A marine equipment rental firm needs a compact inspection underwater drone. Its customers look over hulls, quay walls and fish-farm nets, working on a tether or free of it behind a diver who carries an acoustic beacon. Crews differ every week. Units are dragged over gunwales, hauled up by the tether, rinsed in a hurry and flown to the next job. A worn unit must be repairable at the firm's own bench.

The drone streams video from its nose, with light for turbid water. It also carries the customer's action camera in a 100 m dive case (three-finger hinge, M5 screw), tilted by hand, and accessories on 25 mm ball arms. Accessories bring their own floats.

The maker is a small marine-instrument shop. Moulds may have one side action at most, and one fitter builds each unit.

| Need | Target or limit |
|---|---|
| Volume | 300 a year |
| Build cost | €3,000, tooling apart |
| Depth, sealing | 100 m, IP68 |
| Work on one battery | 1 h |
| Battery | 14.8 V to suit the firm's chargers; 100 Wh at most for air travel; changed without opening electronics |
| Size, camera included | 650 x 500 x 270 mm |
| Mass ready to dive | 9 kg aim, 12 kg limit |
| Holding station | 0.5 m/s current from any side |
| Holding its nose | 30° up or down |
| Power lost | rises by itself, in sea or fresh water |
| Lift on one handle | 180 N |
| Tether pull | 300 N, upward and astern |
| Light output | 1,500 lm |
| Action camera tilt | level to 70° down |
| Ball mounts | two, 0.25 kg each |

# The design

**Keep the sea out of as little as possible**

At 100 m the water presses with 1.0 MPa. If I made the whole body dry, its plan area of roughly 0.18 m² would carry 180 kN, which no light, affordable shell will stand. So the shell floods and only a small cylinder stays dry, with the battery, lamps and camera case sealed on their own. The shell then guides water, takes knocks and holds light fittings: 3 mm of ASA, which stands sun and salt. Laid-up glass fibre would save two large injection moulds but cost hand work on every unit, and at 300 a year the cost aim decides for moulding.

The dry hull is a 6061 tube, 100 mm outside and 93 inside. Hoop stress is 1.0 × 50 / 3.5 = 14 MPa. Buckling, taken as for a long tube, comes at 2 × 69,000 / 0.89 × (3.5 / 96.5)³ = 7.4 MPa, seven times the load. An acrylic tube would show leaks, but aluminium carries the speed controllers' heat to the sea. Each cap has two O-rings of 2.5 mm cord in a 2 mm radial gap, squeezed 19%. The screw holes lie outboard of the rings, where the bore is wider, so the rings pass them untouched.

**Seven thrusters, one design**

Holding against a side current rules out two plain stern thrusters. Broadside drag at 0.5 m/s is about 0.5 × 1025 × 0.25 × 1.1 × 0.11 m² = 16 N. Four level thrusters, toed 30° from the fore-aft line, give 0.5 of their thrust sideways and 0.87 ahead. Each then needs 8 N. At 45° they would share evenly, but most travel is ahead.

Tilting the nose needs upright thrusters fore and aft; three also give control in roll. I estimate the centre of buoyancy 12.5 mm above the centre of mass, so 30° takes 9.9 × 9.81 × 0.0125 × 0.5 = 0.61 N·m. The tail unit sits 215 mm behind the front pair, so 2.8 N does it, besides holding down 4.25 N of lift.

I size each unit for 30 N, to be measured. Through 0.0036 m² of duct the ideal power is 30^1.5 / (2√(1025 × 0.0036)) = 43 W. At half that efficiency and 3,800 rpm the shaft needs 0.22 N·m; the bought flooded motor is rated 0.35. No gearbox, and no shaft seal to wear out: epoxy protects the windings, and two plastic bushes run in water. The 76 mm propeller clears its duct by about 1.9 mm. The bush flange sees 30 N / 54 mm² = 0.56 MPa at 1.6 m/s, so wear in silty water is my main doubt about the thruster. At 0.9 MPa·m/s, far above acetal's dry limit, the bush's maker must confirm it for water, or harder bushes go in.

Thrust acts 51 mm from the duct's foot. Over four M3 screws on a 19 mm square that is 30 × 51 / 19 / 2 = 40 N a screw. Five units stand on glass-filled nylon brackets, each with three hollow dowels that take the shear in the soft chassis plate. The front upright pair bolts to the yoke described below.

One design means 2,100 sets a year from the same moulds, in polycarbonate. Only the propeller comes in two hands. The duct's mould has one slide, for the bosses of its foot; awkward cross-holes are drilled in a jig.

**A battery that lifts out**

Eight 18650 cells, four in series by two, give 14.8 V × 6 Ah = 89 Wh, under the air limit. A pack inside the hull would need no case, but every change would put the main seals at risk on a wet deck. So it has its own welded PBT case, stands over the hull, and meets a wet-mate connector. Two spring clips hold it under the shell. The socket is live only when docked and switched on.

One hour allows 89 W on average. Lamps take 2 × 14.8 × 0.62 = 18 W and electronics about 8 W, leaving some 60 W for thrust. Software caps the drives at 25 A for ten seconds and 18 A after that. At 18 A, 266 W, they would empty the pack in 20 minutes.

**Floating level**

The drone displaces about 10.1 litres, so near-neutral trim in sea water would mean about 10.2 kg. Fresh water asks for less, and it has about 9.9 kg. Eleven closed-cell PVC floats fill the spare spaces, seven of them above the chassis. Moulded floats would need ten tools; routing from block needs none. A steel weight low in the keel never comes off. One thin trim plate of 0.45 N lies ahead of it. Fresh water takes away 10.1 × 0.025 × 9.81 = 2.5 N of lift. With six such plates the drone would rise with 2 N in the sea, but in fresh water that becomes 2 − 2.5 = −0.5 N: it would sink. Five could come off for each job in fresh water, but a hurried crew may forget to. So it carries only one in any water, and rises with 2 + 5 × 0.45 = 4.25 N in the sea and 4.25 − 2.5 = 1.75 N in fresh water. The upright thrusters have to hold that down, and it floats less stiffly: five more plates, 2.25 N some 100 mm under the centre of buoyancy, would put that centre 14.5 mm above the centre of mass instead of 12.5.

**What people pull on**

Handles fixed to the shell would hang the whole drone from thin plastic. Instead a 7.94 mm aluminium yoke spans the drone, and both handle stems bolt to it through clearance holes in the flanks. With 180 N at 215 mm from the centre and the chassis screws centred at 69 mm, the moment is 26 N·m. Where the yoke arches over the hull it narrows to 10.2 mm. If that section took all the moment, stress would be about 190 MPa against a yield of 276, but the 2 mm fillet there raises the peak to some 270: it must grow, or the section deepen.

The tether's strain line ties to a sintered nylon anchor on the deck. At 45°, 300 N is 212 N up and 212 N astern. With the pull taken at the top of its ring, prising about the anchor's aft edge adds 212 × 19 / 9 = 448 N, so each of its two screws sees 330 N, or 3.3 MPa over 9 mm of thread. The pull continues through steel posts, battery dock and saddles into the hull, so the shell is not needed to carry it. Chassis, dock, deck and saddles are all routed from 10 mm HDPE, which needs no coating or moulds.

**Eyes, lamps and cables**

The video camera looks through a dome in the front cap. Two lamps sit 210 mm apart, well off its axis, so less silt lights up in the picture. Four hydrophones hear the beacon. The action camera stands on a bracket under the nose, with a polyurethane buffer between shell and hull to take a landing.

Sixteen cables enter the rear cap through compression glands, all but two hydrophone cables unbroken, because sixteen underwater connectors would cost more than the glands and add leak paths. The price is that a new motor means opening the hull and rewiring a gland. Nylon clips hold most of the cables clear of the ducts.

**Putting it together and getting back in**

The fitter builds thrusters, yoke, lamps and the electronics tray separately. These go onto the chassis, cables are led through the open rear cap and terminated in view, then the tube slides on from ahead and the front cap closes it. Nine of the floats follow; the other two went on with the deck. The chassis drops into the lower shell, two small hydrophone connectors are joined through the side outlets, and cowls and upper shell close it.

For service the shells, cowls, bay liner, fore float and dock floats come off, then cap and tube slide forward. The tray stays wired. That is slow. Battery changes never need it, but motor changes do, so bench repair stays open: time one at your bench, and if you find it too long, the motors need connectors.

**Check against the brief**

- Volume: 300 a year suits these moulds and routed parts.
- Cost: not costed; parts must be priced before tooling is ordered. Shared thruster moulds, routed floats and plates, bought motors, and cowls that fit either side serve it.
- Depth and IP68: tube stress is low, but the caps and the battery case's flat walls are still to be worked out; every seal is to be tested at pressure.
- One hour: to be tested, with about 60 W for thrust.
- Battery: met; 14.8 V, 89 Wh, changed from outside.
- Size: met; about 555 x 450 x 238 mm, and nearly 600 long with the action camera swung down.
- Mass: the 9 kg aim is missed by about 0.9 kg; the 12 kg limit is met on estimate. Going lower means taking out metal and floats together, at the cost of steadiness: is about 9.9 kg acceptable to you?
- Current and nose angle: 8 N, and at most 2.8 + 4.25 = 7 N, needed from units sized for 30 N. The tether's drag must still be added; then to be tested.
- Rising unpowered: not shown yet. I estimate about 4.25 N up in sea water and about 1.8 N in fresh water, less at depth as the foam squeezes. But 1.8 N is only 0.18 kg in 9.9, so parts must be weighed and the squeeze worked out; to be trimmed in a tank.
- Handle: to be tested. The yoke isn't shown to hold, with its peak near yield; the nylon grip is thin round its stem, and its stress must be worked out.
- Tether: low thread stress by calculation; bending in the anchor's 5 mm ring must be worked out, then the nylon anchor is to be pull-tested.
- Light: two 1,100 lm emitters, about 1,870 lm after 15% loss; to be measured.
- Camera tilt: met, 3.5° above level to 77.5° down.
- Ball mounts: two 25 mm balls for 0.25 kg each; to be tested with arms fitted.
- Rough use and beacon: dragging, hurried rinsing and beacon tracking are to be tested.

Please don't release the drone to your crews until it has come up unpowered in both fresh and salt water. Your answer on weight need not delay it.

design.py (build123d, millimetres) builds the pieces and their assembly, and ends with product, the parts list, where each made piece names the folder of its shop programs. Part 1 of 5:

FILE: design.py
"""Compact underwater inspection drone: a flooded two-piece shell round a dry hull, driven by seven ducted thrusters."""

import functools
import math
from bisect import bisect
from itertools import accumulate

from build123d import *


# Frame: x across, y aft from the nose, z up from the floor.
SEAM = 117  # parting of the shells, and the level of all seven thrusters
SIDES = (1, -1)
UP, DOWN = 1, -1
BASE = (Align.CENTER, Align.CENTER, Align.MIN)

# ---- Axes
TOE = 30  # of the four level thrusters
BOW_THRUSTER = (163, 106)
STERN_THRUSTER = (125, 452)
LIFT_THRUSTER = (110, 205)
TAIL_THRUSTER = (0, 420)

# ---- Shells. Rows: y, half width, height from the seam, rise of the spine, fullness of the crown, fullness of the flank
WALL = 3
STERN_ROWS = [(420, 138, 78, 0, 2.3, 2.6), (490, 106, 62, 0, 2.4, 2.6), (529, 66, 42, 0, 2.4, 2.6), (548, 0, 0, 0, 2.4, 2.6)]
ROWS = {
    UP: [(-7, 0, 0, 0, 2, 2.4), (1, 68, 44, 3, 2, 2.4), (17, 138, 66, 7, 1.9, 2.3), (41, 189, 75, 11, 1.9, 2.4), (70, 211, 80, 15, 2.2, 3), (103, 225, 83, 16, 2.5, 3.4),
         (130, 222, 84, 16, 2.4, 3.2), (170, 205, 86, 15, 2.3, 2.9), (205, 192, 88, 12, 2.3, 2.7), (280, 171, 89, 8, 2.2, 2.6), (340, 159, 87, 5, 2.2, 2.6), *STERN_ROWS],
    DOWN: [(-7, 0, 0, 0, 2, 2.4), (1, 68, 42, 0, 2.2, 2.4), (17, 138, 66, 0, 2.4, 2.3), (41, 189, 84, 0, 2.7, 2.3), (70, 211, 94, 0, 3.1, 2.3), (103, 225, 95, 0, 3.3, 2.3),
           (130, 222, 95, 0, 3.3, 2.3), (170, 205, 95, 0, 3.2, 2.4), (205, 192, 95, 0, 3, 2.5), (280, 171, 95, 0, 2.7, 2.6), (340, 159, 92, 0, 2.4, 2.6), *STERN_ROWS],  # underside
}
SPINE = 75  # half width of the ridge along the top
POLE = 170  # y of the crown
RINGS = {UP: range(0, 85, 6), DOWN: (0, 6, 12, 18, 24, 30, 37, 44, 52, 60, 68, 74, 79, 82, 84)}  # the skin is lofted through rings at these angles from the seam
LEAN = 0.00012  # draw-in of the plan for each mm from the seam: 1 to 2 degrees of draft
DUCT_MOUTH = [(69, 117), (69.5, 133), (72, 144), (76, 149), (78, 156), (84, 168), (95, 181), (109, 186), (121, 182), (131, 174), (146, 167), (165, 160), (180, 149), (189, 134), (191, 117),
              (185, 91), (170, 71), (148, 59), (120, 55), (95, 60), (77, 74), (70, 94)]  # x, z
BAY_EDGE = {UP: [(61, 0), (58, 17), (48, 34), (30, 45), (0, 49)], DOWN: [(61, 0), (61, 20), (60, 42), (59, 64), (58, 77), (56, 83), (51, 85), (30, 86), (0, 86)]}  # x, height from the seam
GILL_EDGE = [(225, 101), (218, 113), (207, 131), (194, 152), (186, 172), (185, 198), (183, 218), (183, 232)]  # x, y of the outlet behind each shoulder
STERN_EDGE = [(159, 336), (155, 343), (147, 354), (131, 377), (115, 402), (82, 456), (57, 499), (46, 517), (38, 533), (33, 543)]  # x, y of the opening for each cowl
BROW_ROWS = [(19, 108, 22, 183, 28), (22, 108, 31, 189, 28), (30, 109, 39, 192, 25), (48, 110, 46, 196, 16), (74, 113, 48, 198, 6), (98, 116, 44, 197, 0), (125, 119, 36, 189, 0)]  # y and x of the ridge, half width, top, sweep
BROW_ROOT = 140  # z where the flanks of a brow end inside the shell
WELL_THROAT, WELL_RIM = 43.5, (61, 69)  # radius at the nozzle; half axes where it meets the skin
WELL_END = {UP: 24, DOWN: 28}  # from the seam
TROUGH_FLOOR = 205
TROUGH_RIM = [(0, 306), (14, 303), (26, 292), (37, 262), (45, 222), (49, 182), (50, 146), (47, 116), (37, 99), (20, 92), (0, 91)]
TROUGH_SOLE = [(0, 296), (10, 294), (19, 285), (28, 258), (36, 221), (41, 182), (43, 146), (41, 121), (32, 106), (17, 100), (0, 99)]
BATTERY_WINDOW = [(0, 110), (18, 110), (23, 115), (39, 115), (42, 142), (35, 148), (29, 200), (22, 208), (16, 211), (15, 224), (0, 224)]
TROUGH_VENT = (0, 101, 34, 2.5)  # x, y, length, width
BROW_VENT = [(-57, 38), (0, 18), (57, 38)]  # arc across the forehead
VENT_WIDTH = 2
FRONT_SCREW, FRONT_SEAT = (50, 76), 203
REAR_SCREW, REAR_SEAT = (63, 322), 197
BALL_AT, BALL_BASE = (64, 282), 35
SOCKET_AT, SOCKET_D = (0, 272), 24
ANCHOR_AT, ANCHOR_SIZE = (0, 313), (30, 18)
SEAM_SCREWS = [(212, 84), (-212, 84), (164.5, 285), (-164.5, 285), (0, 531)]
LIP, TONGUE, TONGUE_PLAY = 1.4, 2.5, 0.15  # the upper shell's lip laps over a tongue of the lower one: its thickness, the tongue's height
TOWERS = [(70, 46), (-70, 46), (138, 310), (-138, 310), (0, 513)]
FEET = [(88, 110), (-88, 110), (0, 322)]
HANDLE_AT, STEM_D, STEM_NOTCH = (215, 250), 11.6, 6.7
POD_AT, POD_OUT, POD_ALONG, POD_SCREWS = (187, 82, 63), (66, -29, -69), (64, 68, 33), 17  # seat of a corner pod, its normal, its length, half the pitch of its screws
KEEL_Y, KEEL_SIZE, KEEL_TOP, KEEL_SCREWS = 257, (94, 176), 20, (62, 116)
DRAIN_D = 12
BRACKET_RIM, BRACKET_BOTTOM, BRACKET_FLANGE, BRACKET_WIDTH = 18.5, 3.5, 4.5, 35  # of the action camera: its rim bears on a pad of the shell, which takes two rows of screws
BRACKET_FRONT, PAD_FRONT, BRACKET_BACK, BRACKET_BOSS = 18, 51, 108, 27  # y, and z of the top of the shell's bosses
BRACKET_SCREWS = [(hand * 8.5, y) for y in (58, 97) for hand in SIDES]
BUFFER, BUFFER_Y = (12.7, 6.4), 76  # rubber between the pad and the hull's front cap, which takes a landing on the bracket
CHASSIS_Z, PLATE = 101, 10  # underside of the chassis, thickness of the routed plates
DECK_TOP = 193
COWL_SCREWS, COWL_PAD = [(-48, -26), (-48, 2)], 55  # across and along the stern thruster; height of the pads from the seam
CABLE_D, BATTERY_CABLE_D, SIGNAL_D = 6.3, 8.5, 4  # 3 x 1.5 mm2 to a motor, 2 x 4 mm2 from the battery, and all other wet cables
LEAD_HOLE = 11  # passes the socket on a pod hydrophone's lead
SMALL_INSERT, LARGE_INSERT = (3, 4, 4), (4, 5, 8)  # thread, hole and length
PILOT = {2.2: 1.75, 2.9: 2.3, 3.5: 2.8, 4.2: 3.3}  # holes for thread-forming screws
CHASSIS_TOP = CHASSIS_Z + PLATE

# ---- Liners, cowls, pods, handles, keel
LINER = 2.5  # wall of liners, cowls and small covers
DUCT_BACK, DUCT_END, DUCT_NOTCH = 80, 166, (160, 61, 45)  # y of the back wall; x where the liner ends; x and half axes of the notch for the thruster
DUCT_ROWS = [(196, 117, 194, 117, 58), (190, 85, 188, 86, 60), (165, 62, 164, 65, 56), (120, 52, 121, 59, 41), (94, 56, 103, 63, 31), (75, 72, 92, 77, 17), (68, 94, 90, 96, 9),
             (67, 117, 89, 117, 6), (68, 136, 86, 136, 8), (74, 154, 83, 154, 15), (84, 172, 86, 170, 31), (96, 183, 97, 181, 47), (110, 186, 110, 184, 52), (124, 183, 123, 181, 58),
             (140, 175, 139, 173, 65), (165, 170, 164, 168, 72), (190, 150, 188, 149, 66)]  # x, z at the nose; x, z at the back wall; y of the front edge
DUCT_TAB, DUCT_SCREWS = (90, 24, 14, 3.5), [(90, 89), (90, 99)]  # x, length, width and thickness of the tab on the chassis
DUCT_GUSSETS, GUSSET_T = [(84.6, 148), (95.4, 135)], 2.2  # x, and top at the back wall
DUCT_RIB = (1.6, 2)  # height and width of the rib that runs in along the seam
BAY_ARCH = [(58.5, 31), (60.5, 60), (61.5, 90), (61.5, 117), (58.5, 135), (49, 152), (31, 163), (0, 167)]  # x, z
BAY_FRONT = [(56, 33), (49, 36), (36, 45), (22, 60), (12, 80), (7, 100), (6, 120), (8, 150), (11, 175)]  # y, z of the front edge
BAY_WINDOW = [(0, 95), (30, 97), (46, 104), (46, 141), (30, 154), (0, 154)]  # x, z
BAY_SCREWS = [(17, 159), (-17, 159), (25, 60), (-25, 60)]
BAY_PILLAR, BAY_COVE = (8, 138, 155), (46, 15, 96)  # the half-round pillar under each upper screw: diameter, from, to; the blend of the back wall into each side: its x, radius and top
COWL_R, COWL_ROOT = 54, -56  # outboard and inboard of the thruster's axis
COWL_ROWS = [(-104, 25), (-80, 39), (-55, 46.5), (-28, 51), (0, 52.5), (28, 52), (55, 49), (80, 42), (100, 31), (118, 14)]  # along, half height
COWL_FRONT = [(-35, -101), (-17, -81), (3, -65), (28, -52), (58, -43)]  # across, along
COWL_REAR = [(58, 42), (33, 57), (11, 73), (-13, 94), (-32, 115)]
COWL_INBOARD = [(-36, -110), (-39, -62), (-58, -36), (-58, 14), (-39, 50), (-34, 125)]
POD_ROWS = [(0, 23, 33), (6, 22.3, 32), (12, 19.8, 28.5), (17, 15, 22), (20, 9.5, 14.5), (21, 5, 8)]  # height, half width, half length
POD_SLOT, POD_FOOT = (13, 7, 20, 8), 4  # x, width, length and lower edge of the slot that floods it; thickness under its screws
HYDROPHONE = (16, 14)
NOSE_PHONES = [(63, 29, 65), (-48, 28, 154)]  # on the bay liner, under the skin of cheek and forehead: nothing but water and one wall lies ahead of them
PHONE_STUD, PHONE_BARB, PHONE_OUTLET = 6, 0.5, (5, 6, 4)  # the stud snaps into the liner; height, diameter and reach of the lead's outlet
GRIP_ROWS = [(-38, -4, 1, 2.5), (-36, -8, 5, 6), (-30, -11, 7.5, 8.5), (-18, -10, 9.5, 9), (0, -9, 10, 9), (25, -9.5, 9, 9), (48, -12.5, 5.5, 9),
             (64, -14, 2, 8.5), (71, -13, -1, 6), (73, -10, -4, 2.5)]  # from the handle's middle on its stem: y, inner and outer x, half height
GRIP_WALL, GRIP_POCKETS = 3.6, [(-34.5, -6.5), (6.5, 31), (35, 69.5)]  # cored from below between these y
FINGERS = [(-15.5, -15), (-14.5, 15), (-16, 33), (-19.5, 51)]
STEM_TAPER, NECK_D, STEM_TIP, GRIP_COLLAR = (-32, -21), 9.6, 5.5, -20  # x along the stem
ROOT_D, ROOT_SPAN, ROOT_HOLES = 16, (-78, -45), (-72, -53)  # the end of the stem that lies on the yoke
KEEL_BOTTOM, TRIM_SEAT, KEEL_INSET = 10.5, 23.5, 4  # the weights lie so far inside the keel's outline
BALLAST_T, BALLAST_FRONT, BALLAST_SCREW = 9.53, 264, (31, 292)  # the keel weight is bolted from inside and stays on
TRIM_SHEET, TRIM_PLATES, TRIM_SPAN, TRIM_SCREW = 1.21, 1, (183, 250), (34, 222)  # the trim weight lies under the centre of buoyancy
HINGE, TILT = (28, 24), (-3.5, 77.5)  # y, z of the action camera's hinge; its tilt from the lip of the bay down to the bracket
CLEVIS_SEAT, FINGER, FINGER_GAP = 8, 3, 0.1  # action camera mount: 3 mm fingers, M5
SEAT_GROOVE = (4.8, 1.8)  # x and width of the two grooves under the clevis
TRIPOD_D, TRIPOD_PITCH, TRIPOD_L, THUMBSCREW_L = 6.35, 1.27, 11, 20.4  # 1/4-20 UNC

# ---- Thruster: z along its axis toward the pointed cone
INLET, FLARE, EXIT = -27, -18, 23
BORE = {INLET: 42.5, FLARE: 40.3, EXIT: 39}
SLEEVE = {INLET: 46, FLARE: 44.3, EXIT: 43}
HUB_R, CONE_TIP, SKIRT, VANE = 19, 47, 11.5, (3, 10)
FOOT_X, FOOT_PITCH = 51, 19  # four M3 on a 19 mm square
ARM_TOP, ARM_WIDTH, ARM_SCREW_Z, ARM_PAD = -19, 4.4, -22.5, 46.5
BASE_END, WEB, TUBE_R, TUBE_TOP = -35, 3, 5.5, 1
LEAD_X, LEAD_Z, LEAD_D = 11, -31, 7.5  # where the motor's cable leaves its potting
ROTOR_VENTS, ROTOR_VENT_D, CONE_VENT_D = (8, 14), 3, 1.5  # let the air out of bell and cone, and water through the stator
CONE_SCREW_R, CONE_LENGTH = 12.5, 23
ROTOR_R, ROTOR_END, ROTOR_TOP, STATOR_R = 16.5, -17, 7, 13
SHAFT_D, SHAFT_L, BUSH_D = 5, 36, 7
PROP_R, PROP_PITCH, PROP_CAP, PROP_SCREW_R, BLADE_Z = 38, 75, 2.5, 9, -6
BLADE_ROWS = [(17, 14, 0, 3), (24, 16.5, 0.8, 2.6), (31, 17.5, 2.2, 2.1), (39, 15, 4.5, 1.7)]  # radius, width, sweep, thickness
BRACKET_T, BRACKET_SIZE, BRACKET_TOE, BRACKET_HOLES = 4, (24, 31, 30), (34, 12), [(16, 8), (16, -8), (28, 0)]
DOWEL, DOWEL_SEAT, DOWEL_HOLE = (4.3, 8, 12), 2.2, 8.1  # a hollow dowel round each bolt takes the shear: its depth in the bracket, its hole in the chassis

# ---- Dry hull
HULL_Z, HULL_R, HULL_BORE, SEAL_BORE = 78, 50, 93, 94
FACE_Y, TUBE_FROM, TUBE_TO, SPIGOT = 69, 88, 285, 21
SPIGOT_D, GROOVE_D, GROOVE_W, GROOVES = 93.9, 90, 3.15, (10, 15)  # O-ring 88 x 2.5, stretched 2.3% and squeezed 19%; grooves start so far from the flange
HULL_RING = (88, 2.5)
SHOULDER_D, SHOULDER_L = 95.3, 7.2  # the tube is this much wider round its screw holes, so that the rings pass them untouched
RADIAL_AT, RADIAL_ANGLES, RADIAL_DEPTH = 5, (45, -45, 135, -135), 10.2
CAP_HALF, CAP_TOP, CAP_POCKET = 55, 165, (32, 83)  # half width, top; radius and floor of the hollow
REAR_FLANGE, REAR_HOLLOW = 4, (56, 13)
OUTER, INNER = 36, 19  # cable glands: one in the middle and two rings, with room for a slotted socket on each; places as radius and angle from the top
MOTOR_ENTRIES = [*((OUTER, hand * a) for a in (90, 120, 150) for hand in SIDES), (OUTER, 180)]
SIGNAL_ENTRIES = [*((OUTER, a) for a in range(-60, 61, 30)), *((INNER, a) for a in (-45, 45, 135))]
VENT_ENTRY, BATTERY_ENTRY = (INNER, -135), (0, 0)
MOTOR_GLAND, SIGNAL_GLAND, SUPPLY_GLAND = (10, 14, CABLE_D, 5.5), (10, 12, SIGNAL_D, 4.2), (14, 17, BATTERY_CABLE_D, 7.8)  # thread, across flats, cable, passage for its cores
ENTRY_PITCH, ENTRY_THREAD, ENTRY_HEAD, GLAND_L, GLAND_SEAT = 1.5, 12, 12, 20, 3  # the sheath ends on the seat, so far from the cap
ANODE = (16, 6)
DOME_Z, DOME_R, DOME_FLANGE, DOME_SCREW_R, CAMERA_POCKET = 121, 12.5, (30, 2.5), 18.5, (19, 13)
PORT_AT, PORT_D, PORT_FLANGE, PORT_GLAND, PORT_DEPTH, PORT_SCREW_R, PORT_TURN = (31, 130), 12, (17, 1.5), (15.6, 1.2), 11, 12, 48
RING_SHEET = 2.28
FACE_POCKETS = [(3.3, 147, 5.2, 12), (9.9, 147, 5.2, 12), (25, 148, 9, 9), (19, 104, 8, 16), (30, 104, 8, 16), (41, 107, 8, 22), (9, 92, 9, 10)]  # x, z, width, height: they leave the ribs, with round corners
FACE_POCKET_DEPTH, FACE_POCKET_R = 3, 2.5
CAMERA_PASSAGE, PORT_PASSAGE, PASSAGE_SLOPE, PASSAGE_TURN = (115, 6), 4.2, 50, 23  # they pass the plugs: JST SH of four ways, JST SUR of three
SADDLE_TOP, SADDLE_FOOT, SADDLE_TOE, SADDLE_R, SADDLE_SCREW, DOCK_SCREW = 133, (62, 4), 44.3, 60, 54, 24
SADDLE_YS = (TUBE_FROM + RADIAL_AT, TUBE_TO - RADIAL_AT)
TRAY_T, TRAY_HALF, TRAY_END, TRAY_EAR, TRAY_SCREW, TRAY_POST = 1.9, 44, 234, (9, 92.5), (39.5, 88.5), 25  # the ears' width and top
TRAY_RING, RING_Y, TRAY_TAB = (76, 92.4, 4.76), 109.5, 42  # the ring carries the tray's front end in the tube
PROBE, PROBE_Z = (10, 3, 4), 32.3  # leak probes, 1 mm over the lowest line of the bore
BOARD_T, BOARD_Y, BOARD_SIZE, BOARD_POSTS = 1.6, 175, (72, 116), (62, 106)
POWER_POST, CONTROL_POST, LINK_Y = 15, 6, 135  # the link leaves the power board downward, and goes round the front edges
CAMERA_PLUG, PORT_PLUG, PLUG_PITCH, COMPASS_PLUG = 16, 23.4, 7.7, (28, 218)  # x along the control board's front edge; pitch along its rear edge; x, y on top
PROBE_PLUGS = [(27, 134), (17, 226)]  # under the power board
ESC_SIZE, ESC_AT = (17, 32, 7), [(28.5, 201), (-28.5, 201), (0, 151), (19, 151), (-19, 151), (9.5, 201), (-9.5, 201)]
ESC_LEAD, PULSE_LEAD, ESC_PADS, PAD_HOLE = 25, 30, 6, 2.15  # from a speed controller's middle to its pads on the power board; their pitch and holes
MODULES = {"computer": ((-17, 0), (30, 65)), "modem": ((22, 14), (20, 44))}  # on the control board: middle, size
MODULE_HOLES = {"computer": [(x, y) for x in (-11.5, 11.5) for y in (-29, 29)], "modem": [(7, y) for y in (-18.5, 18.5)]}  # M2.5; the computer has the Raspberry Pi Zero's pattern
MODULE_STRIP, MODULE_POST, MODULE_T = 3.5, 11, 1.4  # from a module's edge to its pins; its posts; its board
USB_PORT, USB_SIZE, USB_PLUG_Y = 8.9, (5.6, 7.5, 2.6), 129  # the computer's micro-B socket from its middle; the socket of its lead, behind the camera's

# ---- Plates
CHASSIS = [(0, 521), (17, 521), (121, 341), (150, 314), (150, 298), (92, 298), (92, 240), (110, 205), (110, 160), (121, 151), (98, 111), (98, 84), (85, 84), (74.5, 39),
           (64, 39), (64, 71), (57, 71), (57, 89), (46, 89), (46, 340), (30, 354), (0, 354)]
NOZZLE_HOLE, CORNER = 49.5, 3.5
DOCK = [(0, 89), (49, 89), (49, 290), (70, 304), (70, 331), (22, 331), (12, 320), (0, 320)]  # narrow where a key passes to the hull's screws
DOCK_TOP, DOCK_DRAW_IN = SADDLE_TOP + PLATE, 0.75  # the window follows the draft of the battery case, with 0.3 of play
DECK = [(0, 256), (72, 256), (80, 272), (80, 300), (71, 331), (0, 331)]
DECK_POST = (34, 270)
COMPASS_AT, COMPASS_SIZE, COMPASS_FLANGE, COMPASS_SCREW = (26, 484), (12, 15, 7), (28, 2.5), 11  # under the tail, 140 from the nearest battery lead
YOKE = [(0, 143), (24, 143), (28, 132.5), (124, 132.5), (170, 126), (170, 108), (124, 102), (94, 102), (94, 111), (0, 111)]  # x, z: one beam from handle to handle
YOKE_T, YOKE_ARCH, YOKE_SLOT, YOKE_SCREWS, YOKE_ANODE = 7.94, 51.5, (66, 10), (56, 82), (69, 122)
YOKE_Y = LIFT_THRUSTER[1] + FOOT_X

# ---- Battery
LID = [(0, 111), (17, 111), (22, 116), (31.5, 116), (31.5, 146), (28, 199), (21, 207), (15, 210), (14, 223), (0, 223)]
CASE = [(0, 112.5), (17.5, 112.5), (26.5, 121.5), (26.5, 199), (21, 204), (0, 204)]
CASE_NOSE, CASE_BOTTOM, NOSE_BOTTOM, CASE_TOP, CASE_WALL, LID_T = (26, 223), 129, 172, 202, 4.2, 4.5
CASE_RIBS = (128, 148, 168, 186)
WELD_REBATE, WELD_SKIRT, WELD_MOUTH = (0.8, 4), (2, 3.5), (0.3, 1)  # shear joint of the ultrasonic weld, width and depth: in the case, on the lid, and the recess that locates it and traps the flash
WELD_BITE = 0.25  # skirt and rebate are moulded so much into each other, half on each; the weld melts it away
CELL_X, CELL_YS, CELL_D, CELL_L, PAPER = (-11, 8.1), (127.9, 147, 169.5, 188.6), 18.5, 65, 0.25  # 18650 cells at their largest, each in fish paper, with 0.45 of play to every wall
LID_RIBS, LID_BARS, LID_PORT, LID_PORT_TURN = (-22, -10, 10, 22), (120, 133, 146, 159, 172), (12.5, 190), 55  # ribs as a square grid
LID_PANEL, LID_BUTTON, LID_SPINE = (146, 17, 36), (166, 11), (188, 36)  # y and axes of the smooth oval, y and size of the boss behind it, y and length of the middle rib
PLUG_Y, GUARD_Y, GUARD_SIZE = 213, 179.5, (1.2, 32, 56)  # the protection board stands beside the rear cells
PLUG_BOSS, PLUG_BOSS_D, POTTING_TOP = 10, 16, 176  # the boss that the pack's socket is screwed into; the level of the potting round the cells
PLUG_PIN, SHROUD, SHROUD_HEAD = (11, 13), (15, 17), 6  # the dead pin stands on the dock; the live contacts lie deep in the pack's shroud
CLIP_AT, CLIP_TURN, CLIP_WIDTH = (40.5, 128.5), 6.3, 18  # on the edge of the shell's window
CLIP_LEG, CLIP_GAP, CLIP_DEPTH, CLIP_EAR, CLIP_LEDGE, CLIP_BARB = 2.4, 4, 30, 10, 0.1, 1.7  # the ledge lies 0.4 under the shell

# ---- Lamps
LAMP_AT, LAMP_D, LAMP_L, LAMP_NECK, LAMP_STEM = (105, 163), 36, 67, 22, (12, 11)
LAMP_RINGS = [(37.5, 3), (39, 6)]  # the barrel steps up behind its mouth: diameter, and how far back
LAMP_THREAD, GLASS, GLASS_SEAT, LAMP_POCKET, LED_SEAT = 33, (31.5, 4), 59, 26, 48
BEZEL_BORE, BEZEL_T, BEZEL_PINS, BEZEL_NOTCH = 26.5, 3.5, 13.5, 2.381
EMITTER_T, DRIVER, DRIVER_NOTCH = 2, (15.6, 40), (6, 5)  # the emitter's copper plate; the driver board stands in the hollow behind it, astride the cable
POTTING = (7, 9)  # the cup in the stem that seals the cable

# ---- Deck fittings
BALL_D, BALL_Z, BALL_STEM, BALL_FOOT = 25, 225, 8, 9  # one-inch ball for dive light arms
BALL_PIN, BALL_PIN_R, PIN_HOLE = (4, 16), 12, 4.1  # keeps it from turning on the deck
SOCKET_FLANGE, SOCKET_CAP_L, CAP_GROOVE = 6, 26, (12.5, 3, 10.5)  # height, width and radius of the groove that the lanyard's loop turns in
SOCKET_GLAND = (17, 21, 1.2)  # O-ring 17 x 1.5 under the cap or the tether's plug
ANCHOR_TOP, ANCHOR_SCREW = 211, 10

# ---- Floats, routed from block in terraces that follow the shell. Levels: the flat back, then each terrace
FORE_FLOAT, FORE_LEVELS = [(0, 18), (78, 18), (78, 93), (186, 93), (186, 150), (100, 160), (72, 254), (0, 254)], (170, 174, 178, 182, 186, 190, 193, 196, 198, 200)
FORE_WINDOW = [(0, 110.5), (47, 110.5), (47, 146), (32, 156), (32, 226), (0, 226)]  # for the battery and its clips
FORE_WELL, FORE_WELL_R = (118, 205), (59, 60, 61, 63, 65, 67, 70, 71, 73)  # round the flare of a lift thruster's well, on each terrace
DOCK_FLOAT = [(100, 170), (92, 254), (9, 254), (9, 229), (22, 222), (22, 208), (31, 201), (31, 119), (22, 110.5), (1, 110.5), (1, 98), (29, 98), (36, 90.5), (59, 90.5), (59, 42), (73, 42),
              (77, 92), (94, 92), (94, 112)]  # between the dock and the fore float, from the lift thruster's well round to the lamp's cable
DOCK_FLOAT_WING, DOCK_FLOAT_FLANK = [(117, 112), (117, 86), (182, 86), (192, 105), (179, 149), (139, 164)], [(118, 112), (141, 154)]  # over the bow thruster, and beside it
DOCK_FLOAT_HIP = [(51, 96), (63, 96), (63, 46), (73, 46), (77, 96), (94, 96), (94, 122), (106, 150), (100, 170), (92, 254), (51, 254)]  # reaches down beside the dock, over the lamp's cable
DOCK_FLOAT_LEG = [(51, 130), (84, 130), (84, 170), (88, 253), (51, 253)]
DOCK_FLOAT_LEVELS, DOCK_FLOAT_WELL = (FORE_LEVELS[0], 164, DOCK_TOP, 130, 112.5), 51.5
AFT_FLOAT, AFT_LEVELS = [(81, 270), (134, 270), (158, 280), (154, 322), (112, 380), (81, 391)], (CHASSIS_TOP, 131, 143, 153, 162, 169, 175, 180, 184, 187)
DECK_FLOAT = [(14, 255), (57, 255), (57, 290), (80, 290), (80, 400), (56, 400), (27, 368), (14, 364)]  # stands on the dock, threaded on the deck's posts; the pair leaves a channel for two cables
BILGE_FLOAT, BILGE_LEVELS = [(84, 301), (116, 268), (156, 268), (156, 300), (129, 300), (129, 320), (151, 320), (112, 382), (84, 382)], (CHASSIS_Z, 86, 74, 65)
BOW_FLOAT, BOW_LEVELS = [(58, 86), (109, 86), (123, 124), (70, 124), (66, 110), (52, 110), (52, 92)], (CHASSIS_Z, 38, 31)
AFT_FLOAT_SCREW, BILGE_FLOAT_SCREW, BOW_FLOAT_SCREW, FORE_FLOAT_SCREWS = (104, 312), (102, 330), (87, 109), [(40, 100), (40, 240)]
FLOAT_GAP, FLOAT_CORNER, FLOAT_SEAT, FLOAT_FLOOR, FORE_FLOOR = 1.5, 8, 17, 15, 8  # from the shell; inside corners; the counterbores and what is left under them

# ---- Fixings of the wet cables: nylon P-clips, screwed to chassis, dock and lower shell. Rows: x and y of the cable, and the angle from outboard at which the screw lies
P_CLIP_W, P_CLIP_T, P_CLIP_REACH, P_CLIP_HOLE, P_CLIP_GRIP = 10, 1.2, 8, 4.4, 2.6  # the band; from the cable's side to the screw; over both legs
SPACER, SHORT_SPACER, LONG_SPACER = (4.3, 8), 5, 20  # they hold signal and motor cables apart, under the chassis's screw heads
BUNDLE_X, BUNDLE_D = 56, 8.7  # on each side a lamp's and two hydrophones' cables run aft together
BUNDLE_ROWS = [(BUNDLE_X, 169, 0), (BUNDLE_X, 295, 0)]
MOTOR_ROWS = [(84, 130, 90), (56.5, 248, 0), (79, 310, 180), (71, 385, -60)]  # two for a bow motor, one for a lift motor, one for a stern motor
POD_ROW, NOSE_ROW, COMPASS_ROW, BATTERY_ROW = (77, 151, 90), (67, 76, 0), (53, 404, 0), (-6, 300, 0)
LINK_ROW, LINK_SEAT, LINK_BOSS = (154, 149, 90), 56, (8.6, 12)  # on a boss of the lower shell, inside the gill: its top, its diameter and the depth of its pilot
LINK_FACE, LINK_L, LINK_NOSE = 142, 22, (5.5, 8)  # the connector of a pod hydrophone: x where its halves meet, and the length of each
LEADS_AT, LEADS_HOLE = (61, 120), 18  # where the cables of a lamp and a nose hydrophone pass the chassis


# ======== The skin
@functools.cache
def faired(side):
    """The rows with their slopes. Widths and heights are squared, which rounds the nose and the tail."""
    rows = [(y, w * w, h * h, *rest) for y, w, h, *rest in ROWS[side]]
    rates = [[(v - u) / (b[0] - a[0]) for u, v in zip(a, b)] for a, b in zip(rows, rows[1:])]
    return rows, [rates[0], *([2 * p * q / (p + q) if p * q > 0 else 0 for p, q in zip(a, b)] for a, b in zip(rates, rates[1:])), rates[-1]]


def within(x, y, h, side):
    x, y = x / (1 - LEAN * h), POLE + (y - POLE) / (1 - LEAN * h)
    rows, slopes = faired(side)
    k = bisect(rows, (y,)) - 1
    if not 0 <= k < len(rows) - 1:
        return False
    step = rows[k + 1][0] - rows[k][0]
    t = (y - rows[k][0]) / step
    _, ww, hh, rise, n, m = [(1 + 2 * t) * (1 - t) ** 2 * a + t * (1 - t) ** 2 * step * p + t * t * (3 - 2 * t) * b + t * t * (t - 1) * step * q
                             for a, b, p, q in zip(rows[k], rows[k + 1], slopes[k], slopes[k + 1])]
    return ww > 0 and (x * x / ww) ** (n / 2) + (h / (math.sqrt(hh) + rise * math.exp(-(x / SPINE) ** 2))) ** m < 1


def reach(start, way, side):
    """Where a ray from inside meets the skin; the third coordinate is the height from the seam."""
    start, way, near, far = tuple(start), tuple(way), 0, 1
    for _ in range(22):
        mid = (near + far) / 2
        near, far = (mid, far) if within(*(s + mid * w for s, w in zip(start, way)), side) else (near, mid)
    return Vector(*(s + near * w for s, w in zip(start, way)))


def height(x, y, side):
    return reach((x, y, 0), (0, 0, 120), side).Z


def level(side, h):
    return SEAM + side * h


def both_sides(half):
    return [*half, *(Vector(-p.X, p.Y, p.Z) for p in half[-2:0:-1])]


def flat(ring, h):
    return [Vector(p.X, p.Y, h) for p in ring]


def loop(ring, side):
    return Wire([Edge.make_spline([(p.X, p.Y, level(side, p.Z)) for p in ring], periodic=True, parameters=list(range(len(ring) + 1)))])


def shifted(rings, by):
    """Rings that run clockwise, moved square to the face that they span: the far side of a wall."""
    near = [(rings[max(i - 1, 0)], rings[min(i + 1, len(rings) - 1)]) for i in range(len(rings))]
    return [[p + (ring[(j + 1) % len(ring)] - ring[j - 1]).cross(after[j] - before[j]).normalized() * by for j, p in enumerate(ring)] for ring, (before, after) in zip(rings, near)]


@functools.cache
def skin_rings(side):
    pole = Vector(0, POLE, 0)
    fine = [reach(pole, (500 * math.sin(math.radians(a)), 500 * math.cos(math.radians(a)), 0), side) for a in range(181)]
    run = [0, *accumulate((b - a).length for a, b in zip(fine, fine[1:]))]
    spots = [(min(bisect(run, s := run[-1] * k / 36), 180) - 1, s) for k in range(37)]
    rim = [fine[i] + (fine[i + 1] - fine[i]) * ((s - run[i]) / (run[i + 1] - run[i])) for i, s in spots]
    return [both_sides([reach(pole, (p - pole) * 1.6 * math.cos(math.radians(a)) + Vector(0, 0, 150 * math.sin(math.radians(a))), side) for p in rim]) for a in RINGS[side]]


@functools.cache
def skin(side, depth=0):
    """One half of the body as a solid, so far under the outer face. An inner one reaches past the seam."""
    rings = shifted(skin_rings(side), depth)
    rings[0], rings[-1] = flat(rings[0], -4 if depth else 0), flat(rings[-1], rings[-1][0].Z)
    return Solid.make_loft([loop(ring, side) for ring in rings])


def lap(depth, z0, z1):
    """A plug inside the seam's outline, so far under the skin at z0 and drawn in toward z1."""
    rim = flat(skin_rings(UP)[0], 0)
    inward = [(rim[(k + 1) % len(rim)] - rim[k - 1]).cross(Vector(0, 0, 1)).normalized() for k in range(len(rim))]
    return Solid.make_loft([loop(flat([p + way * by for p, way in zip(rim, inward)], z - SEAM), UP) for z, by in ((z0, depth), (z1, depth + 0.1))], ruled=True)


def hollow(sole, rim, floor, profile, side, wall):
    """A hollow that blends from a flat sole into the skin. profile: the share of the way out, and of the depth left."""
    spots = [[a + (b - a) * out for a, b in zip(sole, rim)] for out, _ in profile]
    rings = [[Vector(p.X, p.Y, floor * left + (height(p.X, p.Y, side) + 0.6) * (1 - left)) for p in ring] for ring, (_, left) in zip(spots, profile)]
    rings = shifted(rings, -wall)
    rings[0] = flat(rings[0], rings[0][0].Z)
    wires = [loop(ring, side) for ring in rings]
    lid = loop(flat([b + (b - a) * 0.3 for a, b in zip(sole, rim)], 125), side)
    return Solid(Shell([*Shell.make_loft(wires).faces(), *Shell.make_loft([wires[-1], lid], ruled=True).faces(), Face(wires[0]), Face(lid)])).fix()


def well(at, side, wall=0):
    turns = [math.radians(a) for a in range(0, 360, 18)]
    sole, rim = ([Vector(at[0] + a * math.sin(t), at[1] + b * math.cos(t), 0) for t in turns] for a, b in ((WELL_THROAT, WELL_THROAT), WELL_RIM))
    profile = [(0, 1), (0.04, 0.77), (0.13, 0.54), (0.28, 0.33), (0.48, 0.17), (0.73, 0.06), (1, 0)]
    return hollow(sole, rim, WELL_END[side] - (0 if wall else 2), profile, side, wall)


def trough(wall=0):
    sole, rim = (both_sides([Vector(x, y, 0) for x, y in half]) for half in (TROUGH_SOLE, TROUGH_RIM))
    return hollow(sole, rim, TROUGH_FLOOR - SEAM, [(0, 1), (0.25, 0.8), (0.5, 0.48), (0.75, 0.2), (1, 0)], UP, wall)


def brow(hand, wall=0):
    """The hood over a lamp."""
    sections = []
    for k, (y, x, half, top, sweep) in enumerate(BROW_ROWS):
        y, half, top, root = y + wall * max(1 - k / 4, 0), half - 1.2 * wall, top - wall, BROW_ROOT + wall / 3
        arch = [(hand * (x + half * u), y + half * u * math.tan(math.radians(sweep)), root + (top - root) * v) for u, v in ((-1, 0), (-0.78, 0.42), (-0.45, 0.83), (0, 1), (0.5, 0.8), (0.9, 0.42), (1.2, 0))]
        sections.append(Wire([Edge.make_spline(arch, parameters=list(range(7))), Edge.make_line(arch[-1], arch[0])]))
    return Solid.make_loft(sections)


def opening(edge, focus, side, span):
    """A fan from inside through an edge on the skin, so that the cut stands nearly square to the wall. A focus without x is a line across the body."""
    out = (edge[-1] - edge[0]).cross(Vector(0, 0, 1)).normalized()
    foci = [Vector(p.X if focus[0] is None else focus[0], focus[1], 0) for p in edge]
    out *= math.copysign(1, out.dot(edge[0] - foci[0]))
    chord, sections = out.dot(edge[0] - foci[0]), []
    for distance in (chord + s for s in span):
        arch = [f + (p - f) * (distance / out.dot(p - f)) for p, f in zip(edge, foci)]
        arch = [Vector(p.X, p.Y, level(side, p.Z)) for p in arch]
        past = Vector(0, 0, -4 * side)
        steps = [0, *accumulate((b - a).length for a, b in zip(edge, edge[1:]))]
        sections.append(Wire([Edge.make_spline(arch, parameters=steps), *Wire.make_polygon([arch[-1], arch[-1] + past, arch[0] + past, arch[0]], close=False).edges()]))
    return Solid.make_loft(sections, ruled=True)


def flank_edge(plan, hand, side):
    return [Vector(hand * x, y, height(x, y, side) if 0 < k < len(plan) - 1 else 0.5) for k, (x, y) in enumerate(plan)]


def bay_edge(side):
    half = [reach((x, 100, max(h, 0.5)), (0, -120, 0), side) for x, h in BAY_EDGE[side]]
    return [*half, *(Vector(-p.X, p.Y, p.Z) for p in half[-2::-1])]


def duct_mouth(hand):
    outline = Edge.make_spline([(hand * x, -15, z) for x, z in DUCT_MOUTH[6:] + DUCT_MOUTH[:6]], periodic=True)
    return Solid.extrude(Face(Wire([outline])), (0, 90, 0))


def taper(at, z0, z1, d0, d1):
    """An upright cone from d0 across at z0 to d1 at z1."""
    plane = Plane((at[0], at[1], z0), z_dir=(0, 0, math.copysign(1, z1 - z0)))
    return Solid.make_cylinder(d0 / 2, abs(z1 - z0), plane) if d0 == d1 else Solid.make_cone(d0 / 2, d1 / 2, abs(z1 - z0), plane)


def slab(x0, x1, y0, y1, z0, z1):
    return Solid.make_box(abs(x1 - x0), abs(y1 - y0), abs(z1 - z0), Plane((min(x0, x1), min(y0, y1), min(z0, z1))))


def pair(at):
    return [(hand * at[0], *at[1:]) for hand in SIDES]


def whole(half):
    """A closed outline from its right half, which starts and ends on the centre line."""
    return [*half[1:-1], *((-x, y) for x, y in half[-2:0:-1])]


def grown(outline, by):
    """A polygon with each side moved outward by so much."""
    turn = math.copysign(1, sum(a[0] * b[1] - a[1] * b[0] for a, b in zip(outline, [*outline[1:], outline[0]])))
    ways = [(Vector(b) - Vector(a)).normalized() for a, b in zip(outline, [*outline[1:], outline[0]])]
    return [tuple(Vector(p) + (u + v).cross(Vector(0, 0, turn)) / (1 + u.dot(v)) * by)[:2] for p, u, v in zip(outline, [ways[-1], *ways], ways)]


def frustum(outline, z0, z1, grow=0, draft=0, radius=0):
    """An upright prism on a polygon, grown by so much at z0 and opening by draft degrees toward z1."""
    sections = []
    for z, by in ((z0, grow), (z1, grow + abs(z1 - z0) * math.tan(math.radians(draft)))):
        face = Face(Wire.make_polygon([(*p, z) for p in grown(outline, by)]))
        sections.append((face.fillet_2d(radius, face.vertices()) if radius else face).outer_wire())
    return Solid.make_loft(sections, ruled=True) if draft else Solid.extrude(Face(sections[0]), (0, 0, z1 - z0))


def oblong(at, size):
    return [(at[0] + u * size[0] / 2, at[1] + v * size[1] / 2) for u, v in ((-1, -1), (1, -1), (1, 1), (-1, 1))]


def stern_spot(hand, across, along):
    """A place in plan, measured outboard from a stern thruster's axis and aft along it."""
    c, s = math.cos(math.radians(TOE)), math.sin(math.radians(TOE))
    return hand * (STERN_THRUSTER[0] + across * c - along * s), STERN_THRUSTER[1] + across * s + along * c


def pod_seat(hand):
    """The flat that a corner pod sits on: z points out of the shell, y along the pod."""
    at, out, along = (Vector(hand * x, y, z) for x, y, z in (POD_AT, POD_OUT, POD_ALONG))
    return Plane(at, x_dir=along.cross(out), z_dir=out)


def clip_seats(rows, z, side, hands=SIDES):
    """Frames of P-clips: on the seat under the cable, which runs along y; x toward the screw."""
    return [Location(Plane((hand * x, y, z), (hand * math.cos(math.radians(a)), math.sin(math.radians(a)), 0), (0, 0, side))) for x, y, a in rows for hand in hands]


def eyes(seats, d):
    """Frames of their screws, on the seat."""
    return [seat * Pos(d / 2 + P_CLIP_REACH, 0) for seat in seats]


def in_plan(frames):
    return [tuple(frame.position)[:2] for frame in frames]


WELLS = [*pair(LIFT_THRUSTER), TAIL_THRUSTER]


def shell_openings(side):
    cuts = [opening(bay_edge(side), (None, 240), side, (-62, 15))]
    for hand in SIDES:
        cuts += [duct_mouth(hand), opening(flank_edge(GILL_EDGE, hand, side), (hand * 60, 120), side, (-22, 22)),
                 opening(flank_edge(STERN_EDGE, hand, side), (hand * -20, 380), side, (-10, 45))]
    return cuts


def stem_notches():
    return [Solid.make_cylinder(STEM_NOTCH, 24, Plane((hand * 165, HANDLE_AT[1], SEAM), z_dir=(hand, 0, 0), x_dir=(0, 0, 1))) for hand in SIDES]


@functools.cache
def upper_outside():
    """The upper shell as a full body, with all that is sunk into it from above."""
    vent = Wire([Edge.make_three_point_arc(*((x, y, 225) for x, y in BROW_VENT))]).offset_2d(VENT_WIDTH / 2)
    with BuildPart() as body:
        add(skin(UP))
        add([brow(hand) for hand in SIDES])
        add([trough(), *(well(at, UP) for at in WELLS)], mode=Mode.SUBTRACT)
        add([*(taper(at, seat, seat + 12, 10, 22) for spot, seat in ((FRONT_SCREW, FRONT_SEAT), (REAR_SCREW, REAR_SEAT)) for at in pair(spot)),
             *(taper(at, DECK_TOP, 220, BALL_BASE + 1, BALL_BASE + 2) for at in pair(BALL_AT)),
             frustum(whole(BATTERY_WINDOW), TROUGH_FLOOR - 5, 222, draft=1, radius=2.5),
             frustum(oblong(TROUGH_VENT[:2], TROUGH_VENT[2:]), TROUGH_FLOOR - 4, 222, draft=1, radius=1),
             frustum(oblong(ANCHOR_AT, ANCHOR_SIZE), DECK_TOP + 4, 222, 0.5, 1, 1.5),
             Solid.extrude(Face(vent), (0, 0, -47))], mode=Mode.SUBTRACT)
        add([taper(at, seat - 5, seat + 1, 4.5, 4.7) for spot, seat in ((FRONT_SCREW, FRONT_SEAT), (REAR_SCREW, REAR_SEAT)) for at in pair(spot)], mode=Mode.SUBTRACT)
    return body.part


@functools.cache
def upper_room():
    """The room under the upper shell, with its openings, less its bosses."""
    with BuildPart() as room:
        add(skin(UP, WALL))
        add([brow(hand, WALL) for hand in SIDES])
        add(lap(LIP, SEAM - 1, SEAM + TONGUE + 0.3))
        add([*shell_openings(UP), *stem_notches()])
        add([trough(WALL), *(well(at, UP, WALL) for at in WELLS)], mode=Mode.SUBTRACT)
        add([*(taper(at, FRONT_SEAT - WALL, FRONT_SEAT + 9, 13, 26) for at in pair(FRONT_SCREW)), *(taper(at, DECK_TOP, DECK_TOP + 13, 12, 26) for at in pair(REAR_SCREW)),
             *(taper(at, SEAM - 2, SEAM + 50, 6, 7) - taper(at, SEAM - 3, SEAM + 12, PILOT[2.9], PILOT[2.9]) for at in SEAM_SCREWS)], mode=Mode.SUBTRACT)
    return room.part


def make_upper_shell():
    with BuildPart() as shell:
        add(upper_outside())
        add(upper_room(), mode=Mode.SUBTRACT)
        add(taper(SOCKET_AT, DECK_TOP, 222, SOCKET_D + 1, SOCKET_D + 1), mode=Mode.SUBTRACT)  # drilled; takes the sprue with it
    return shell.part


COWL_SPOTS = [stern_spot(hand, *spot) for hand in SIDES for spot in COWL_SCREWS]
KEEL, KEEL_SPOTS = oblong((0, KEEL_Y), KEEL_SIZE), oblong((0, KEEL_Y), KEEL_SCREWS)
BRACKET_PAD = oblong((0, (PAD_FRONT + BRACKET_BACK) / 2), (BRACKET_WIDTH, BRACKET_BACK - PAD_FRONT))
LINK_CLIPS = clip_seats([LINK_ROW], LINK_SEAT, UP)
LINK_SPOTS = in_plan(eyes(LINK_CLIPS, BUNDLE_D))


@functools.cache
def lower_outside():
    """The lower shell as a full body, with feet, seats and the recesses for its screws."""
    with BuildPart() as body:
        add(skin(DOWN))
        add(lap(LIP + TONGUE_PLAY, SEAM, SEAM + TONGUE) - [taper(at, SEAM - 1, SEAM + 4, 8, 8.4) for at in SEAM_SCREWS])
        add([frustum(KEEL, KEEL_TOP, KEEL_TOP + 12, draft=20, radius=10), frustum(BRACKET_PAD, BRACKET_RIM, BRACKET_RIM + 14, draft=10, radius=4)])
        add(frustum(KEEL, TRIM_SEAT, KEEL_TOP - 1, -3.4, 3, 7), mode=Mode.SUBTRACT)
        add([*(foot(at) for at in FEET), *(taper(at, KEEL_TOP, TRIM_SEAT + 1, 8, 8.4) for at in KEEL_SPOTS)])
        add([*(well(at, DOWN) for at in WELLS), *(pod_seat(hand) * slab(-45, 45, -60, 60, 0, 30) for hand in SIDES)], mode=Mode.SUBTRACT)
        add([*(taper(at, CHASSIS_Z - WALL, 15, 8.6, 11) for at in TOWERS), *(screw_groove(at) for at in SEAM_SCREWS),
             *(taper(at, SEAM - COWL_PAD - WALL, 30, 6.5, 8) for at in COWL_SPOTS)], mode=Mode.SUBTRACT)
        add([*(taper(at, CHASSIS_Z + 1, CHASSIS_Z - 4, 4.4, 4.6) for at in TOWERS), *(taper(at, SEAM + 1, SEAM - 5, 3.2, 3.4) for at in SEAM_SCREWS),
             *(taper(at, SEAM - COWL_PAD + 1, SEAM - COWL_PAD - 4, 3.2, 3.4) for at in COWL_SPOTS),
             *(taper(at, 15, TRIM_SEAT + 10, d, d) for d, places in ((PILOT[3.5], BRACKET_SCREWS), (SMALL_INSERT[1], KEEL_SPOTS), (LARGE_INSERT[1], pair(TRIM_SCREW)), (4.5, pair(BALLAST_SCREW)))
               for at in places)], mode=Mode.SUBTRACT)
    return body.part


def screw_groove(at):
    """Way for the driver to a seam screw; at the shoulders and flanks it lies open to the outside."""
    run, turn = 12 if at[0] else 0, -TOE if at[1] < POLE else 0
    return Pos(*at) * Rot(0, 0, turn if at[0] > 0 else 180 - turn) * frustum(oblong((run / 2, 0), (6.2 + run, 6.2)), SEAM - 4, 55, draft=0.8, radius=3)


def foot(at, wall=0):
    with BuildPart() as cone:
        add(taper(at, wall, 34, 11.5 - 1.6 * wall, 25 - 2 * wall))
        fillet(cone.edges().sort_by(Axis.Z)[0], 4 - wall)
    return cone.part


def cable_notches():
    """Each upright thruster's cable leaves its well under one vane."""
    return [frustum(oblong((x, y + way * 47), (CABLE_D + 2, 14)), SEAM - 37, SEAM - 22, draft=3) for (x, y), way in zip(WELLS, (1, 1, -1))]


@functools.cache
def lower_room():
    """The room in the lower shell, with its openings, less its towers and bosses."""
    with BuildPart() as room:
        add(skin(DOWN, WALL))
        add(frustum(KEEL, TRIM_SEAT + WALL, 15, -0.4, 3, 9.6), mode=Mode.SUBTRACT)
        add([*(foot(at, WALL) for at in FEET), frustum(KEEL, TRIM_SEAT + WALL, KEEL_TOP + 15, -0.8, 20, 9),
             frustum(BRACKET_PAD, BRACKET_RIM + WALL, BRACKET_RIM + 16, -2.5, 10, 2)])
        add([pod_seat(hand) * slab(-45, 45, -60, 60, -4, 30) for hand in SIDES], mode=Mode.SUBTRACT)
        add([*shell_openings(DOWN), *stem_notches()])
        add([*(well(at, DOWN, WALL) for at in WELLS), *(taper(at, CHASSIS_Z, 15, 12.6, 15) for at in TOWERS), *(taper(at, SEAM, 50, 10, 12.4) for at in SEAM_SCREWS),
             *(taper(at, SEAM - COWL_PAD, 30, 10.5, 12) for at in COWL_SPOTS), *(taper(at, top, 15, 8, 8.6) for top, places in ((KEEL_TOP + 10, KEEL_SPOTS), (BRACKET_BOSS, BRACKET_SCREWS)) for at in places)], mode=Mode.SUBTRACT)
        add([*(taper(at, TRIM_SEAT + LARGE_INSERT[2], 15, 10, 10.6) for at in pair(TRIM_SCREW)),
             *(taper(at, LINK_SEAT, 35, LINK_BOSS[0], LINK_BOSS[0] + 0.5) - taper(at, LINK_SEAT + 1, LINK_SEAT - LINK_BOSS[1], PILOT[4.2] + 0.1, PILOT[4.2] - 0.15) for at in LINK_SPOTS)], mode=Mode.SUBTRACT)
        add(cable_notches())
    return room.part


def pod_holes():
    """Origin, way in and size of the holes that are drilled in the pod seats: two inserts and the hydrophone's lead."""
    return [(pod_seat(hand).from_local_coords((0, y, 0)), -pod_seat(hand).z_dir, d) for hand in SIDES for y, d in ((POD_SCREWS, SMALL_INSERT[1]), (-POD_SCREWS, SMALL_INSERT[1]), (0, LEAD_HOLE))]


def make_lower_shell():
    with BuildPart() as shell:
        add(lower_outside())
        add(lower_room(), mode=Mode.SUBTRACT)
        add([Solid.make_cylinder(d / 2, 6, Plane(at - way, z_dir=way)) for at, way, d in pod_holes()], mode=Mode.SUBTRACT)
        add(taper((0, KEEL_Y), 15, 30, DRAIN_D, DRAIN_D), mode=Mode.SUBTRACT)  # drain, drilled; takes the sprue with it
    return shell.part


# ======== Liners, cowls, pods, handles, keel
def turned(profile):
    """A solid about z from its half section, (radius, z)."""
    return Solid.revolve(Face(Wire.make_polygon([(r, 0, z) for r, z in profile])), 360, Axis.Z)


def bore(at, way, d, depth):
    return Solid.make_cylinder(d / 2, depth, Plane(at, z_dir=way))

def drilled(at, way, d, depth, tapped=None):
    """A blind hole that ends in the drill's point; tapped: (major diameter, depth)."""
    mouth = [(tapped[0] / 2, 0), (tapped[0] / 2, tapped[1]), (d / 2, tapped[1])] if tapped else [(d / 2, 0)]
    return Plane(at, z_dir=way) * turned([(0, -1), (mouth[0][0], -1), *mouth[1:], (d / 2, depth), (0, depth + 0.3 * d)])


def spread(points, by, closed=True):
    """Points of a clockwise curve in x and z, moved outward."""
    n = len(points)
    near = [(points[(k - 1) % n], points[(k + 1) % n]) if closed else (points[max(k - 1, 0)], points[min(k + 1, n - 1)]) for k in range(n)]
    return [p + Vector(a.Z - b.Z, 0, b.X - a.X).normalized() * by for p, (a, b) in zip(points, near)]


def ring_through(points):
    return Wire([Edge.make_spline(points, periodic=True, parameters=list(range(len(points) + 1)))])


def duct_ring(y, by):
    """The duct liner's section at y, or with None its front edge."""
    spots = [Vector(x0, 0, z0) + Vector(x1 - x0, DUCT_BACK, z1 - z0) * ((edge if y is None else y) / DUCT_BACK) for x0, z0, x1, z1, edge in DUCT_ROWS]
    return ring_through(spread(spots, by))


def duct_rib():
    """Along the inboard wall, and across the back wall to the thruster."""
    (tall, wide), (front, _, back, *_) = DUCT_RIB, next(row for row in DUCT_ROWS[1:] if row[1] == SEAM)
    with BuildPart() as rib:
        for y, x, more in ((-2, front, -0.7), (DUCT_BACK + 1, back, 0.8)):
            with BuildSketch(Plane.XZ.offset(-y)):
                with Locations((x, SEAM)):
                    Rectangle(2 * tall, wide + more)
        loft(ruled=True)
        add(slab(back, DUCT_NOTCH[0] - DUCT_NOTCH[1] + 1, DUCT_BACK - tall, DUCT_BACK + 1, SEAM - wide / 2, SEAM + wide / 2))
    return rib.part


def tab_thickness(y):
    return DUCT_TAB[3] + (DUCT_BACK + DUCT_TAB[1] - y) * math.tan(math.radians(0.6))


def duct_liner_forms(hand):
    """The full body and the room of a duct liner."""
    x, length, width, _ = DUCT_TAB
    with BuildPart() as outside:
        add(Solid.make_loft([duct_ring(y, LINER) for y in (0, DUCT_BACK + LINER)], ruled=True))
        for y, more in ((DUCT_BACK - 18, 0.9), (DUCT_BACK + length, 0)):
            with BuildSketch(Plane.XZ.offset(-y)):
                with Locations((x, CHASSIS_TOP + tab_thickness(y) / 2)):
                    Rectangle(width + more, tab_thickness(y))
        loft(ruled=True)
        for at, top in DUCT_GUSSETS:
            for y, more, z in ((DUCT_BACK - 18, 0.6, top + 0.5), (DUCT_BACK + LINER, 0, top), (DUCT_BACK + length - 1, -0.6, CHASSIS_TOP + 5)):
                with BuildSketch(Plane.XZ.offset(-y)):
                    with Locations((at, CHASSIS_TOP + 1)):
                        Rectangle(GUSSET_T + more, z - CHASSIS_TOP - 1, align=BASE[1:])
            loft(ruled=True)
        add(Pos(DUCT_END, DUCT_BACK) * Rot(0, 0, 1.5) * slab(0, 80, -90, 40, 0, 250), mode=Mode.SUBTRACT)
        add([taper(at, CHASSIS_Z, SEAM, 4.5, 4.5) for at in DUCT_SCREWS], mode=Mode.SUBTRACT)
        add(bore((LAMP_AT[0], DUCT_BACK - 1, LAMP_AT[1]), (0, 1, 0), LAMP_STEM[0] + 0.4, 6), mode=Mode.SUBTRACT)
    with BuildPart() as room:
        add(Solid.make_loft([duct_ring(y, 0) for y in (-2, DUCT_BACK)], ruled=True))
        add(duct_rib(), mode=Mode.SUBTRACT)
        add(Solid.extrude(Shell.make_loft([duct_ring(None, by) for by in (-3, 9)], ruled=True).face(), (0, -80, 0)))
        with BuildSketch(Plane.XZ.offset(-DUCT_BACK + 2)):
            with Locations((DUCT_NOTCH[0], SEAM)):
                Ellipse(*DUCT_NOTCH[1:])
        extrude(amount=-8)
    return [form.part if hand > 0 else mirror(form.part, Plane.YZ) for form in (outside, room)]


def make_duct_liner(hand):
    outside, room = duct_liner_forms(hand)
    with BuildPart() as liner:
        add(outside)
        add(room, mode=Mode.SUBTRACT)
    return liner.part


def make_right_duct_liner():
    return make_duct_liner(1)


def make_left_duct_liner():
    return make_duct_liner(-1)


@functools.cache
def bay_liner_forms():
    def section(y, by, bottom):
        arch = spread([Vector(x, y, z) for x, z in [*((-x, z) for x, z in BAY_ARCH), *BAY_ARCH[-2::-1]]], by - y * math.tan(math.radians(1.5)), closed=False)
        arch[0], arch[-1] = (Vector(p.X, y, bottom) for p in (arch[0], arch[-1]))
        return Wire([Edge.make_spline(arch, parameters=list(range(len(arch)))), Edge.make_line(arch[-1], arch[0])])

    def coves(by):
        """What lies outside the two blends, so far from the bay's face."""
        x, r, top = BAY_COVE
        corner = slab(0, 2 * r, 0, 2 * r, -top, 5) - taper((0, 0), -top, 5, 2 * (r + by), 2 * (r + by)) - Rot(10, 0, 0) * slab(-1, 3 * r, -r, 3 * r, -by, 20)
        corner = Pos(x, FACE_Y - LINER - r, top) * corner
        return [corner, mirror(corner, Plane.YZ)]

    floor, (pillar, start, end) = BAY_ARCH[0][1], BAY_PILLAR
    pillars = [taper((x, FACE_Y), start, end, pillar, pillar) & slab(-80, 80, 0, FACE_Y, 0, 200) for x, _ in BAY_SCREWS[:2]]
    with BuildPart() as outside:
        add(Solid.make_loft([section(y, LINER, floor - 4) for y in (0, FACE_Y)], ruled=True))
        add([slab(-80, 80, -5, 80, 0, floor + 3), *coves(LINER)], mode=Mode.SUBTRACT)
        add([bore((x, FACE_Y - 4, z), (0, 1, 0), 3.4, 6) for x, z in BAY_SCREWS], mode=Mode.SUBTRACT)
    with BuildPart() as room:
        add(Solid.make_loft([section(y, 0, floor - 4) for y in (-2, FACE_Y - LINER)], ruled=True))
        add(coves(0), mode=Mode.SUBTRACT)
        with BuildSketch(Plane.YZ):
            with BuildLine():
                Spline(BAY_FRONT)
                Polyline(BAY_FRONT[-1], (-4, BAY_FRONT[-1][1]), (-4, BAY_FRONT[0][1]), BAY_FRONT[0])
            make_face()
        extrude(amount=80, both=True)
        with BuildSketch(Plane.XZ.offset(-FACE_Y + 4)) as window:
            Polygon(*whole(BAY_WINDOW), align=None)
            fillet(window.vertices(), 6)
        extrude(amount=-6)
        add(pillars, mode=Mode.SUBTRACT)
    return outside.part, room.part


def phone_seats():
    """Frames of the nose hydrophones: z out of the liner's wall, x along their leads, toward the chassis."""
    wall, seats = bay_liner_forms()[0].faces().sort_by(SortBy.AREA)[-1], []
    for near in NOSE_PHONES:
        at = wall.closest_points(Vertex(near))[0]
        out = wall.normal_at(at)
        seats.append(Plane(at, out.cross(Vector(0, 0, CHASSIS_TOP - at.Z)).cross(out), out))
    return seats


def phone_holes():
    return [(seat.origin, -seat.z_dir, PHONE_STUD, LINER + 2) for seat in phone_seats()]


def make_bay_liner():
    outside, room = bay_liner_forms()
    with BuildPart() as liner:
        add(outside)
        add([room, *(drilled(*hole) for hole in phone_holes())], mode=Mode.SUBTRACT)
    return liner.part


def cowl_forms():
    """x outboard from the stern thruster's axis, y aft along it. Turned over, the same piece serves the other side."""
    def band(wall, root):
        sections = []
        for y, half in COWL_ROWS:
            r, h = COWL_R - wall, half - wall
            leg = [(x, h - x * math.tan(math.radians(1.5)) - 0.8) for x in (root, -38, -19)]
            quarter = [*leg, *((r * math.sin(t), (h - 0.8) * math.cos(t)) for t in (math.radians(a) for a in range(0, 90, 18)))]
            arch = [*((x, y, z) for x, z in quarter), (r, y, 0), *((x, y, -z) for x, z in quarter[::-1])]
            sections.append(Wire([Edge.make_spline(arch, parameters=list(range(len(arch)))), Edge.make_line(arch[-1], arch[0])]))
        return Solid.make_loft(sections)

    with BuildPart() as outside:
        add(band(0, COWL_ROOT))
        add([slab(COWL_ROOT, -43, y - 3, y + 3, side * 46, side * COWL_PAD) for _, y in COWL_SCREWS for side in SIDES])
        with BuildSketch():
            with BuildLine():
                Spline(COWL_FRONT)
                Line(COWL_FRONT[-1], COWL_REAR[0])
                Spline(COWL_REAR)
                Polyline(COWL_REAR[-1], (-70, COWL_REAR[-1][1] + 2), (-70, COWL_FRONT[0][1] - 2), COWL_FRONT[0])
            make_face()
        extrude(amount=70, both=True, mode=Mode.INTERSECT)
    with BuildPart() as room:
        add(band(LINER, COWL_ROOT - 2))
        with BuildSketch():
            Polygon(*COWL_INBOARD, (-75, COWL_INBOARD[-1][1]), (-75, COWL_INBOARD[0][1]), align=None)
        extrude(amount=70, both=True)
    return outside.part, room.part


def make_cowl():
    outside, room = cowl_forms()
    with BuildPart() as cowl:
        add(outside)
        add(room, mode=Mode.SUBTRACT)
        add([taper(at, side * 45, side * 60, PILOT[2.9], PILOT[2.9]) for at in COWL_SCREWS for side in SIDES], mode=Mode.SUBTRACT)
    return cowl.part


def pod_forms():
    def egg(wall):
        rows = [(z * (1 - wall / POD_ROWS[-1][0]) if z or not wall else -1, a - wall * (1 - z / 45), b - wall * (1 - z / 45)) for z, a, b in POD_ROWS]
        return Solid.make_loft([Wire([Edge.make_ellipse(b, a, Plane((0, 0, z), x_dir=(0, 1, 0), z_dir=(0, 0, 1)))]) for z, a, b in rows])

    x, width, length, edge = POD_SLOT
    slot, screws = oblong((x + 1, 0), (width, length)), [(0, way * POD_SCREWS) for way in SIDES]
    with BuildPart() as outside:
        add(egg(0))
        add([frustum(slot, edge - 0.5, 25, draft=4, radius=3), *(taper(at, POD_FOOT, 25, 6.2, 7.2) for at in screws)], mode=Mode.SUBTRACT)
        add([taper(at, -1, POD_FOOT + 1, 3.4, 3.4) for at in screws], mode=Mode.SUBTRACT)
    with BuildPart() as room:
        add(egg(WALL))
        add([frustum(slot, edge, 25, 1.8, 4, 4.5), *(taper(at, -2, 25, 10, 11.4) for at in screws)], mode=Mode.SUBTRACT)
    return outside.part, room.part


def make_pod():
    outside, room = pod_forms()
    with BuildPart() as pod:
        add(outside)
        add(room, mode=Mode.SUBTRACT)
    return pod.part


ALONG_STEM = Plane((0, 0, 0), x_dir=(0, 0, 1), z_dir=(1, 0, 0))
